Households, smallholders and shopkeepers with mice in the kitchen, feed store or shed want a reusable wooden mouse trap that works without poison or glue. One catch a night is often too few, so the trap has to take two animals, independently, before anyone resets it. It should hold house mice and field mice as well as half-grown rats. Mice are good at robbing traps, so an animal must not be able to take the bait without putting itself where it will be caught.

The trap stands loose on the floor, sometimes on a damp one, and may wait set for weeks. The user baits and sets it by hand, without tools, and must be able to do so again for years. It must not go off by itself when it is put down gently.

It is a cheap product, sold beside the simplest traps. The maker is a small shop for wooden and wire household goods. It has no plating or painting line and no money for moulds, and the traps are put together by a few people at benches.

| Target or limit | Value |
|---|---|
| Yearly volume | 30,000 |
| Catches before resetting | 2 |
| Largest animal, across the body | 45 mm |
| Footprint when set | at most 120 × 170 mm |
| Height, set or sprung | at most 160 mm |
| Mass | at most 500 g |
| Grip on a neck 10 to 20 mm thick | at least 6 N |
| Pull on the bait that sets it off | at most 0.7 N |
| Hand force to set each catch | at most 20 N |
| Reach into the trap to place bait | at most 40 mm |
| Settings in its life | at least 500 |

# The design

**Making the bait the end of a one-way street**

The robbery clause decides the layout. Two snap bars on a flat board would fit the footprint and cost little, but a bar that swings over needs open space around the bait, and a mouse can then feed from the side. I put each bait in a blind tunnel instead. The only way in leads through a wire noose near the mouth, which pulls up and holds the animal against the roof.

A 45 mm animal needs some room, so I take a stock 50 mm flat-bottomed bit. Each tunnel is 85 mm deep, to leave room for the bait and its trigger behind the noose. Back to back, two tunnels and a 15 mm wall come to 185 mm, over the 170 mm limit. Stacked, two bores and three 7 mm walls make 121 mm before any spring is added, and the spring gear needs about 70 mm more. Side by side they fit.

The block is 100 mm deep, 150 mm long and 70 mm high. There is 7 mm of wood under each bore, 13 mm above, and 15 mm behind. The stations are 68 mm apart, which leaves 18 mm between bores and a little over 4 mm between the eyes of neighbouring nooses.

Mass picks the wood. About 674 cm³ remains after cutting. In pine at 0.5 g/cm³ that is 337 g, plus about 70 g of wire. Beech at 0.7 would bring the trap to about 540 g. The grain runs along the 150 mm, so the thin roof and floor span each bore along their fibres.

**A noose that cannot leave the block**

Set, the noose must lie outside the passage. It is a U of 2 mm wire with its legs 52 mm apart between centres, so their inner faces are level with the bore's sides. Its flat bottom lies just below the bore's floor and about 4.4 mm above the ground.

A plain slot right through the roof would be the simplest guide. But I want torque left in the spring at the top of the stroke, and with nothing to stop it the frame would run on and lift the noose out of the block. So the roof there stays whole except for an 8 mm hole for each leg. Each noose runs in a pocket cut from below, 12 × 62 mm and 58.2 mm deep, and stops against its ceiling. A slot 2 mm deep joins the holes on top, leaving 9.8 mm of roof. The legs lean 22° at the top of the stroke, which takes up 7 mm of each hole.

**One wire for spring and arms**

A tension spring over each noose would need a post and bracket. A torsion spring can be its own arm: leg, coil, arm, ear, cross bar, and the same back again. The ears carry the noose 67 mm from the coil axis. A swing of 47° lifts them 45 mm, and the lean of the noose adds about 6 mm, so the noose travels 52 mm.

With 2 mm wire, an 18 mm mean coil and 6.1 turns, each coil gives 205,000 × 2⁴ / (10.8 × 18 × 6.1 × 360) = 7.7 N mm per degree, so a pair gives about 15. I hold the frame 20° short of its free angle at the roof. Set, it is wound 67°, or about 1,000 N mm, which at 63 mm means 16 N under the thumb.

Each coil then works at about 500 / 0.785 × 1.09 = 700 MPa, or 760 MPa with the noose pressed to the ground. That is under half the strength of hard-drawn spring wire, some 1,760 MPa in the SM grade. A single coil carrying the whole torque would see 1,400 MPa, some 80% of that strength, which leaves too little in hand for 500 settings, so there are two. Pressing down winds them tighter.

The legs are driven 19 mm into 1.8 mm pilots in the rear wall, and the coils rest on the top.

**Letting go at a mouse's tug**

If the bait hook held the cross bar directly, it would carry 16 N. At a friction of 0.3, with the catch 23 mm above the pivot, the push passing 1 mm from it and the bait 46 mm below, firing would take (0.3 × 23 − 1) × 16 / 46 = 2 N. That is nearly three times the limit.

So a holding wire, the tongue, goes between. It is linked to a staple 6 mm behind the front, crosses the bar about 14 mm further back, and ends under the catch about 53 mm from the staple. This lever of 3.7 to 1 leaves about 4.5 N at the catch and 12 N at the staple. The same sum now gives 0.58 N. A vee in the cross bar centres the tongue, and its flattened tip keeps the round catch from rolling off.

Both hooks turn on one 2 mm rod across the top. Each hangs through a roof slot of 4 × 18 mm. Set, the bait spike is 68 mm behind the entrance, some 52 mm beyond the noose, so the head and shoulders are through when the animal pulls. Rocked rearward, the hook brings the spike to about 32 mm from the entrance for baiting.

**What the shop does**

The block is crosscut from planed stock of one section, bored from the front, mortised from below, and slotted and drilled from above. That asks for round slot ends, stock cutter widths and flat-bottomed bores.

All wire parts are bent on a wire former, with no moulds. The frame is hard-drawn spring wire and is stress-relieved after bending. Its tight bends have a 4 mm centreline radius. The noose, hook, tongue and rod are low-carbon wire, half-hard with a yield of 450 MPa, because the first three are folded, looped or flattened; the rod shares the noose's 2 mm wire. With no plating line, I buy all wire already coppered and leave the wood bare.

Five galvanised staples are bought. Three, 4.5 × 16 mm, are driven home over the rod. Two, 8.6 × 18 mm and resin-coated, stand 7 mm proud for the tongues. Their legs end 2 mm above the bores.

**Order on the bench**

1. Thread the hooks on the rod, lower them through their slots and staple the rod down.
2. Staple each tongue through its eye, to a depth stop.
3. Push the nooses up from below, with their tails still straight.
4. Press in the spring frames until the coils touch the wood.
5. Hold each frame down and fold the noose's tails round its ears.
6. Set and fire each station with a dowel, and pack the trap sprung.

**Check against the brief**

- Volume: 30,000 a year is about 600 traps a week; whether a few people at benches can keep up isn't shown. Bench times and cost have to be worked out before release.
- Two catches: each station has its own spring and trigger, but whether the blow or the flying tongue of one sets off the other is to be tested.
- Animal of 45 mm: met; the passage is 50 mm, also at the set noose.
- Footprint when set: met, 100 × 150 mm.
- Height: met, 139 mm sprung, which is the tallest state.
- Mass: met, about 405 g.
- Grip: met by calculation. The weakest case is the 10 mm neck: 31° × 15 / 59 mm = 7.9 N along the wire, about 7.6 N straight up. At 20 mm it is over 9 N.
- Firing pull: 0.58 N at a friction of 0.3, to be tested. A spring 10% too strong makes it 0.64 N. Rubbing on the rod adds about 0.03 N, and a push that passes through the pivot, not 1 mm from it, another 0.1 N; together these miss the limit. So the bending tolerance of catch and tongue must be settled first.
- Setting force: met, 16 N, and 71.5° × 15 / 63 mm = 17 N if the thumb goes on until the noose touches the ground.
- Bait reach: met, about 32 mm.
- 500 settings, weeks left set, and damp floors: to be tested. The wood round the spring legs may creep, and the copper is only a thin guard against rust.
- Standing set without going off: to be tested. A friction of about 0.05 holds the hook, but at 0.1, on a greasy catch, a pull of (0.1 × 23 − 1) × 4.5 / 46 = 0.13 N fires it. If samples go off, the push must pass nearer the pivot, which makes the firing pull heavier.

The short tongue lever keeps the block compact, and it is why the firing pull has little in hand. That stays open: if the bends can't be held closely enough, the catch must move back on a longer tongue, for which the footprint leaves 20 mm, but the bait reach only 8 mm unless the hook is reshaped. Each empty shot also puts about 0.5 J into the pocket's ceiling, which needs trying on samples. The 6 mm rib between the pockets is short-grained. The frames swing in the open above the block, so fingers must keep clear. The model has no guard yet; whether a printed warning is enough is for the maker to settle before release.

design.py (build123d, millimetres) builds the pieces and their assembly, and ends with product, the parts list, where each made piece names the folder of its shop programs. Its other words: bodies: what moves as one, the first standing still; joins: how the copies of a body hold; joints: a tree, each at 0 in the pose drawn; after: joints that move first; stops: copies that meet at the end of a range; followers: pushed along until they touch; order: each copy with the way it comes from, and how far; show: about six seconds of the product at work; set: formed after fitting; slack: loose by nature, but captive; along: threaded on before the wire is fixed; flexes: a piece that bends as the hinge; pushed: stays until it is moved on; yearly: how many are made in a year; spec: the ratings, loads, sizes and flows of such a product; turn: leaves its place by turning; aside: pushed off its place meanwhile.

FILE: design.py
from math import asin, atan2, ceil, cos, degrees, pi, radians, sin

from build123d import *


WOOD = "pine"
SPRING_WIRE = "spring steel"  # hard-drawn, bought coppered
SOFT_WIRE = "cold-heading steel C10C"  # low-carbon wire, bought coppered and drawn half-hard to a yield of 450

# Block: the grain runs along y, the entrances face +x
DEPTH, HEIGHT, EDGE_R = 100, 70, 0.5
LENGTH = 150  # two bores and their walls
STATIONS = (-34, 34)
BORE_D, BORE_Z = 50, 32
BORE_DEPTH = 85
SLOT_X, SLOT_W = 34.5, 8
SLOT_DEPTH = 2  # under it the roof stays whole, but for a hole for each leg of the nooses
POCKET_X, POCKET_W, POCKET_L, POCKET_DEPTH = 35, 12, 62, 58.2  # each noose runs in its own, and stops at its ceiling
PIVOT_X, HOOK_SLOT_L = -12, 18
HOOK_SLOT_W = 4
SEAT_DEPTH = 2  # a milled seat where the stapler would dent the pivot rod into the wood
ANCHOR_D, ANCHOR_DEPTH = 1.8, 19.5  # pilots 0.2 tight, into which the spring's legs are driven like nails

SPRING_D, SPRING_BEND_R = 2, 4  # the least radius for hard wire, which lengthens the ears
PRELOAD = 20  # degrees that the noose holds the arms below their free angle
COIL_X, COIL_R, COIL_TURNS, COIL_SPLAY, LEG_Y = -33, 9, 6, 6, 27.5
COIL_PITCH = 2.5
LEG_DEPTH, LEG_CHAMFER = 19, 0.4
ARM_ANGLE, BOW_ANGLE, EAR_ANGLE, BOW_R = 53, 45, 50, 150
ARM_ROOT, ARM_LOWER, ARM_UPPER, EAR_JOG, EAR_ROOT, EAR_TIP = 7, 25, 29, 4, 1.7, 5.8
BOW_Y = 18  # half width of the splayed arms
DIP, DIP_Y = 13, 2  # the cross bar dips to a vee, which centres the tongue
COIL = Vector(COIL_X, 0, HEIGHT + COIL_R + SPRING_D / 2)
ANCHORS = [(COIL_X - COIL_R, y + side * LEG_Y) for y in STATIONS for side in (-1, 1)]

# Noose: its legs run outside the bore. Set, it hangs 4.5 above the ground. An empty shot (0.5 J) ends with its flat bottom
# against the roof, which is 10 thick and 44 wide between the legs.
NOOSE_D = 2
NOOSE_Y, NOOSE_L, NOOSE_BEND_R = (BORE_D + NOOSE_D) / 2, 85, 3
EYE_R, EYE_PINCH, EYE_TAIL = 2.4, 64, 9
EAR_Y = NOOSE_Y + (NOOSE_D + SPRING_D) / 2 + 0.05  # the legs of the noose lie just inside the ears
LEG_HOLES = [(SLOT_X, y + side * NOOSE_Y) for y in STATIONS for side in (-1, 1)]
SLOT_RUN = STATIONS[1] - STATIONS[0] + 2 * NOOSE_Y

# Bait hook: free, it hangs near a lean of 15; rocked rearward, it holds the spike 32 behind the entrance for baiting.
# Set, the tongue's push passes 1 from the pivot and 23 above it: a friction of 0.05 holds it, and at 0.3 a pull of 0.6 N fires it.
HOOK_D, HOOK_BEND_R = 1.5, 2
HOOK_ARM, HOOK_LEANS = 23.3, (22, 14)
CATCH_L = 10
LOOP_R, LOOP_PITCH = 2, 1.6
KNEE, BAIT_ARM, BAIT_RAKE = 4, 54, 10
SPIKE_L, SPIKE_RISE, SPIKE_POINT = 15, 50, 0.5  # it points up and toward the entrance

# Tongue: a lever of 3.7 to 1, which leaves 4.5 N at the catch and 12 N at its staple; the catch overlaps the flat
TONGUE_D, TONGUE_L, TONGUE_EYE_R, TONGUE_EYE_ANGLE, FLAT_L = 1.8, 55, 3, 295, 7
FLAT_T, FLAT_W, FLAT_RUN = 0.4 * TONGUE_D, 1.96 * TONGUE_D, 1.2 * TONGUE_D  # as wide as the flattening die leaves it
TONGUE_YAW, TONGUE_ROLL, TONGUE_RISES = 63.5, 133, (0.8, 3.9)
LINK, LINK_Y, LINK_Z = Vector(1.1, 0.8, -2.2), 1.2, HEIGHT + 5.1  # where the eye swivels: from its centre, and in the staple

# Pivot rod: flush under its staples, and bent beforehand to the arches that stapling gives it
ROD_D, ROD_L, ROD_BEND_R = 2, 134, 30
PIVOT_Z, ARCH_TOP, ARCH_SPAN = HEIGHT + 1.7, 14, 54

# Staples: crown, legs, and the flat wire's thickness and width
ROD_STAPLE_YS = (-64, 0, 64)
ROD_STAPLE = (4.5, 16, 0.7, 0.9)  # type 97
TONGUE_STAPLE = (8.6, 18, 1.05, 1.25)  # type 92
TONGUE_X, TONGUE_STAPLE_PROUD = 44, 7  # driven to a depth stop


def slant(length, angle):
    """A step in the side plane, rising at an angle from +x."""
    return Vector(length * cos(radians(angle)), 0, length * sin(radians(angle)))


def winding(start, heading, radius, pitch, angle):
    """Half turns of a coil that starts at its rear, heading up (1) or down (-1), and runs toward -y."""
    arcs = []
    for i in range(ceil(angle / 180)):
        side = (-1) ** i
        end = start + (2 * side * radius, -pitch / 2, 0)
        arc = TangentArc(start, end, tangent=(0, 0, side * heading), mode=Mode.PRIVATE).edge()
        arcs.append(arc.trim(0, min(1, angle / 180 - i)))
        start = end
    return Wire(arcs)


def make_block():
    top = Plane.XY.offset(HEIGHT)
    with BuildPart() as block:
        with BuildSketch(Plane.XZ):
            RectangleRounded(DEPTH, HEIGHT, EDGE_R, align=(Align.CENTER, Align.MIN))
        extrude(amount=LENGTH / 2, both=True)
        with BuildSketch(Plane.YZ.offset(DEPTH / 2)):  # tunnels
            with Locations([(y, BORE_Z) for y in STATIONS]):
                Circle(BORE_D / 2)
        extrude(amount=-BORE_DEPTH, mode=Mode.SUBTRACT)
        with BuildSketch(top):  # noose slot
            with Locations((SLOT_X, 0)):
                SlotCenterToCenter(SLOT_RUN, SLOT_W, rotation=90)
        extrude(amount=-SLOT_DEPTH, mode=Mode.SUBTRACT)
        with BuildSketch():  # noose pockets, open below to take the nooses in
            with Locations([(POCKET_X, y) for y in STATIONS]):
                SlotOverall(POCKET_L, POCKET_W, rotation=90)
        extrude(amount=POCKET_DEPTH, mode=Mode.SUBTRACT)
        with Locations([(x, y, HEIGHT) for x, y in LEG_HOLES]):
            Hole(SLOT_W / 2, HEIGHT - POCKET_DEPTH)
        with BuildSketch(top):  # hook slots
            with Locations([(PIVOT_X, y) for y in STATIONS]):
                SlotOverall(HOOK_SLOT_L, HOOK_SLOT_W)
        extrude(amount=BORE_Z - HEIGHT, mode=Mode.SUBTRACT)
        with BuildSketch(top):  # seat of the pivot rod
            with Locations((PIVOT_X, 0)):
                SlotCenterToCenter(ROD_L, ROD_D, rotation=90)
        extrude(amount=-SEAT_DEPTH, mode=Mode.SUBTRACT)
        with Locations([(x, y, HEIGHT) for x, y in ANCHORS]):
            Hole(ANCHOR_D / 2, ANCHOR_DEPTH)
    return block.part


def spring_path():
    """Leg, coil, bowed arm, ear and cross bar, about the middle of the coils' axis."""
    with BuildLine() as path:
        leg = Line((-COIL_R, LEG_Y, HEIGHT - LEG_DEPTH - COIL.Z), (-COIL_R, LEG_Y, 0))
        coil = winding(leg @ 1, 1, COIL_R, COIL_PITCH, 360 * COIL_TURNS + 90 - ARM_ANGLE).rotate(Axis(leg.edge()), COIL_SPLAY)
        add(coil)
        root = coil @ 1 + (coil % 1) * ARM_ROOT
        bow = root + slant(ARM_LOWER, ARM_ANGLE) + (0, BOW_Y - root.Y, 0)
        neck = bow + slant(ARM_UPPER, BOW_ANGLE) + (0, EAR_Y - EAR_JOG - BOW_Y, 0)
        ear = neck + slant(EAR_JOG, EAR_ANGLE) + (0, EAR_JOG, 0)
        corner = ear + slant(EAR_ROOT + EAR_TIP, EAR_ANGLE)
        vee = corner + (0, DIP_Y - EAR_Y, -DIP)
        FilletPolyline(coil @ 1, root, bow, neck, ear, corner, vee, vee - (0, DIP_Y, 0),
                       radius=[SPRING_BEND_R, BOW_R] + 4 * [SPRING_BEND_R])
        mirror(about=Plane.XZ)
    return path.wire()


def make_spring_frame():
    path = spring_path()
    with BuildPart() as frame:
        with BuildSketch(Plane(path @ 0, z_dir=path % 0)):
            Circle(SPRING_D / 2)
        sweep(path=path)
        chamfer(frame.edges().group_by(Axis.Z)[0], LEG_CHAMFER)
    return frame.part


def noose_path(folded):
    """A U that hangs from the line through its eyes; its tails stand straight until they are folded."""
    with BuildLine(Plane.YZ) as path:
        FilletPolyline((0, -NOOSE_L), (NOOSE_Y, -NOOSE_L), (NOOSE_Y, 0), radius=NOOSE_BEND_R)
        if folded:
            eye = CenterArc((NOOSE_Y + EYE_R, 0), EYE_R, 180, -180 - EYE_PINCH)
            neck = CenterArc(2 * (eye @ 1) - eye.edge().arc_center, EYE_R, 180 - EYE_PINCH, EYE_PINCH)
            PolarLine(neck @ 1, EYE_TAIL - 2 * neck.length, -90)
        else:
            Line((NOOSE_Y, 0), (NOOSE_Y, pi * EYE_R + EYE_TAIL))
        mirror(about=Plane.XZ)
    return path.wire()


def make_noose(folded=True):
    path = noose_path(folded)
    with BuildPart() as noose:
        with BuildSketch(Plane(path @ 0, z_dir=path % 0)):
            Circle(NOOSE_D / 2)
        sweep(path=path)
    return noose.part


def hook_path():
    """Catch, upper arm, one turn round the pivot, lower arm and bait spike."""
    upper, lower = Vector(-LOOP_R, LOOP_PITCH / 2, 0), Vector(-LOOP_R, -LOOP_PITCH / 2, 0)
    head, knee = upper + (0, 0, HOOK_ARM), lower - (0, 0, KNEE)
    foot = knee - slant(BAIT_ARM, 90 - BAIT_RAKE)
    with BuildLine() as path:
        FilletPolyline(head + (CATCH_L, 0, 0), head, upper, radius=HOOK_BEND_R)
        add(winding(upper, -1, LOOP_R, LOOP_PITCH, 360))
        FilletPolyline(lower, knee, foot, foot + slant(SPIKE_L, SPIKE_RISE), radius=HOOK_BEND_R)
    return path.wire()


def make_bait_hook():
    path = hook_path()
    with BuildPart() as hook:
        with BuildSketch(Plane(path @ 0, z_dir=path % 0)):
            Circle(HOOK_D / 2)
        sweep(path=path)
        chamfer(hook.faces().sort_by_distance(path @ 1)[0].edges(), SPIKE_POINT)
    return hook.part


def tongue_path(length):
    """Shank and eye, about the eye's centre."""
    with BuildLine(Plane.XZ) as path:
        Line((-length, TONGUE_EYE_R), (0, TONGUE_EYE_R))
        CenterArc((0, 0), TONGUE_EYE_R, 90, -TONGUE_EYE_ANGLE)
    return path.wire()


def make_tongue():
    path = tongue_path(TONGUE_L - FLAT_L - FLAT_RUN)
    tip = Plane((-TONGUE_L, 0, TONGUE_EYE_R), x_dir=(0, 1, 0), z_dir=(1, 0, 0))
    with BuildPart() as tongue:
        with BuildSketch(tip.offset(FLAT_L + FLAT_RUN)):
            Circle(TONGUE_D / 2)
        sweep(path=path)
        with BuildSketch(tip):  # flat tip, from which the catch can't roll off
            Rectangle(FLAT_W, FLAT_T)
        extrude(amount=FLAT_L)
        with BuildSketch(tip.offset(FLAT_L)):
            Rectangle(FLAT_W, FLAT_T)
        with BuildSketch(tip.offset(FLAT_L + FLAT_RUN)):
            Circle(TONGUE_D / 2)
        loft()
    return tongue.part


def rod_path():
    low = HEIGHT - ROD_D / 2 - PIVOT_Z
    arch = [(-ARCH_SPAN / 2, low), (-ARCH_TOP / 2, 0), (ARCH_TOP / 2, 0), (ARCH_SPAN / 2, low)]
    with BuildLine(Plane.YZ) as path:
        FilletPolyline((-ROD_L / 2, low), *[(y + dy, z) for y in STATIONS for dy, z in arch], (ROD_L / 2, low), radius=ROD_BEND_R)
    return path.wire()


def make_pivot_rod():
    path = rod_path()
    with BuildPart() as rod:
        with BuildSketch(Plane(path @ 0, z_dir=path % 0)):
            Circle(ROD_D / 2)
        sweep(path=path)
    return rod.part


def make_staple(crown, legs, thickness, width):
    x, z = (crown - thickness) / 2, -thickness / 2
    with BuildPart() as staple:
        with BuildLine(Plane.XZ):
            FilletPolyline((-x, -legs), (-x, z), (x, z), (x, -legs), radius=thickness)
        with BuildSketch(Plane.XY.offset(-legs)):
            with Locations((-x, 0)):
                Rectangle(thickness, width)
        sweep()
    return staple.part


# Each noose hangs in the ears of its frame, leans on the rear edge of the slot and bears up against the roof.
HINGE = COIL + spring_path() @ 0.5 + (0, 0, DIP) - slant(EAR_TIP, EAR_ANGLE)
SLOT_EDGE = Vector(SLOT_X - SLOT_W / 2, 0, HEIGHT)
REACH = SLOT_EDGE - HINGE
NOOSE_LEAN = degrees(atan2(REACH.X, -REACH.Z) + asin(NOOSE_D / 2 / REACH.length))
SIDES = {1: -1, 2: 1}
LINKS = {n: Pos(TONGUE_X, STATIONS[n - 1] - side * LINK_Y, LINK_Z) * Rot(Z=side * TONGUE_YAW) * Rot(Y=TONGUE_RISES[n - 1]) for n, side in SIDES.items()}

if __name__ == "__main__":
    frame, noose, hook, tongue = make_spring_frame(), make_noose(), make_bait_hook(), make_tongue()
    rod_staple, tongue_staple = make_staple(*ROD_STAPLE), make_staple(*TONGUE_STAPLE)
    assembly = Compound(children=[
        Location() * make_block(),  # Block-1
        *[Pos(COIL.X, y, COIL.Z) * frame for y in STATIONS],  # Spring frame
        *[Pos(HINGE.X, y, HINGE.Z) * Rot(Y=-NOOSE_LEAN) * noose for y in STATIONS],  # Noose
        *[Pos(PIVOT_X, y, PIVOT_Z) * Rot(Y=-lean) * hook for y, lean in zip(STATIONS, HOOK_LEANS)],  # Bait hook
        *[LINKS[n] * Rot(X=side * TONGUE_ROLL) * Pos(-LINK.X, -side * LINK.Y, -LINK.Z) * tongue for n, side in SIDES.items()],  # Tongue
        Pos(PIVOT_X, 0, PIVOT_Z) * make_pivot_rod(),  # Pivot rod-1
        *[Pos(PIVOT_X, y, HEIGHT + ROD_STAPLE[2]) * rod_staple for y in ROD_STAPLE_YS],  # Rod staple
        *[Pos(TONGUE_X, y, HEIGHT + TONGUE_STAPLE_PROUD) * Rot(Z=90) * tongue_staple for y in STATIONS],  # Tongue staple
    ])

# Setting: the frame's swing, the hook's forward lean, and the tongue's rise, swing and roll on its way over the cross bar
FRAME_SET, FRAME_DOWN, HOOK_SET = 47, 51.5, 6
LIFTED, CLEAR, LAID = (30, 14, 31), (76, 25, 38), (30.4, 61.6, 105.7)


def tongue_at(n, rise, swing, roll):
    return {f"tongue {n}.tilt": rise - TONGUE_RISES[n - 1], f"tongue {n}.lean": SIDES[n] * swing, f"tongue {n}.turn": SIDES[n] * roll}


product = {
    "name": "Wooden choker trap with two holes",
    "yearly": 30000,
    "pieces": {
        "Block": {"folder": "block", "material": WOOD, "finish": "pine"},
        "Spring frame": {"folder": "spring_frame", "material": SPRING_WIRE, "finish": "copper"},
        "Noose": {"folder": "noose", "material": SOFT_WIRE, "finish": "copper", "set": True},
        "Bait hook": {"folder": "bait_hook", "material": SOFT_WIRE, "finish": "copper"},
        "Tongue": {"folder": "tongue", "material": SOFT_WIRE, "finish": "copper"},
        "Pivot rod": {"folder": "pivot_rod", "material": SOFT_WIRE, "finish": "copper"},
        "Rod staple": {"bought": "staple type 97, %g x %g, galvanised" % ROD_STAPLE[:2], "finish": "zinc steel", "material": "steel"},
        "Tongue staple": {"bought": "staple type 92, %g x %g, galvanised and resin-coated" % TONGUE_STAPLE[:2], "finish": "zinc steel", "material": "steel"},
    },
    "bodies": {"block": ["Block-1"], **{f"{body} {n}": [f"{piece}-{n}"] for n in SIDES for body, piece in (
        ("frame", "Spring frame"), ("noose", "Noose"), ("hook", "Bait hook"), ("tongue", "Tongue"))}},
    "joins": [[f"Spring frame-{n}", "Block-1", "press"] for n in SIDES],  # the staples hold by being driven into the wood
    "joints": [joint for n, y in enumerate(STATIONS, 1) for joint in (
        # an eye linked to a staple, on which it also slides by a millimetre or two; the upper tongue is lifted first
        {"name": f"tongue {n}", "type": "ball", "on": "block", "moves": f"tongue {n}", "at": list(LINKS[n].position),
         "axis": list(-LINKS[n].x_axis.direction), "slack": True, "after": tongue_at(2, *CLEAR) if n == 1 else {}},
        # swings between the ends of its roof slot
        {"name": f"hook {n}", "type": "hinge", "on": "block", "moves": f"hook {n}", "at": [PIVOT_X, y, PIVOT_Z],
         "axis": [0, 1, 0], "slack": True},
        # from the noose's stop under the roof down to where the noose meets the ground; tongue and catch hold it at FRAME_SET
        {"name": f"frame {n}", "type": "hinge", "on": "block", "moves": f"frame {n}", "at": [COIL.X, y, COIL.Z],
         "axis": [0, 1, 0], "range": [0, FRAME_DOWN], "flexes": f"Spring frame-{n}", "after": tongue_at(1, *CLEAR) | tongue_at(2, *CLEAR)},
        {"name": f"noose {n}", "type": "hinge", "on": f"frame {n}", "moves": f"noose {n}", "at": [HINGE.X, y, HINGE.Z],
         "axis": [0, 1, 0], "range": [-34, 2]},
    )],
    "stops": [{"joint": f"frame {n}", "at": 0, "between": [f"Noose-{n}", "Block-1"]} for n in SIDES],
    # the edge of the slot and the walls of the pocket push the noose; between them it hangs by its own weight
    "followers": [{"joint": f"noose {n}", "between": [f"Noose-{n}", "Block-1"], "pushed": True} for n in SIDES],
    "order": [
        {"put": ["Block-1"]},
        {"group": "triggers", "steps": [
            {"put": ["Pivot rod-1"]},
            {"put": ["Bait hook-1", "Bait hook-2"], "along": "Pivot rod-1"}]},
        {"put": ["@triggers"], "path": [[0, 0, 3], [-7.7, 0, 20], [0, 0, 38]]},
        {"put": ["Rod staple-1", "Rod staple-2", "Rod staple-3"], "from": [0, 0, 1], "travel": 25},
        {"put": ["Tongue-1"], "from": [0, 0, 1], "travel": 15},
        {"put": ["Tongue-2"], "from": [0, 0, 1], "travel": 15},
        {"put": ["Tongue staple-1", "Tongue staple-2"], "from": [0, 0, 1], "travel": 25},
        {"put": ["Noose-1", "Noose-2"], "path": [[0, 0, -165]],
         "turn": {"at": list(SLOT_EDGE - (0, 0, 0.5)), "axis": [0, 1, 0], "angle": NOOSE_LEAN}},
        # the nooses lie lower while the frames are pressed in; their tails are folded last
        {"put": ["Spring frame-1", "Spring frame-2"], "from": [0, 0, 1], "travel": 50,
         "aside": {f"Noose-{n}": list(slant(8, NOOSE_LEAN - 90)) for n in SIDES}},
    ],
    "show": [
        {"move": tongue_at(2, *LIFTED), "seconds": 0.35},
        {"move": tongue_at(2, *CLEAR) | tongue_at(1, *LIFTED), "seconds": 0.35},
        {"move": tongue_at(1, *CLEAR), "seconds": 0.35},
        {"move": {"frame 1": FRAME_SET, "frame 2": FRAME_SET}, "seconds": 1.2},
        {"move": tongue_at(1, *LAID) | tongue_at(2, *LAID), "seconds": 0.7},
        {"move": {f"hook {n}": HOOK_LEANS[n - 1] + HOOK_SET for n in SIDES}, "seconds": 0.9},
        *[step for n in SIDES for step in (
            {"move": {f"hook {n}": 0}, "seconds": 0.8},
            {"move": tongue_at(n, *CLEAR) | {f"frame {n}": FRAME_SET - 4}, "seconds": 0.15},
            {"move": {f"frame {n}": 0}, "seconds": 0.25})],
    ],
    "spec": {"size": [DEPTH, LENGTH, 140], "grams": 405, "loads": [  # what the set spring pulls on staple and catch
        {"on": "Tongue staple-1", "newtons": 12, "way": [0, 0, 1]}, {"on": "Bait hook-1", "newtons": 4.5, "way": [0, 0, 1]}]},
}
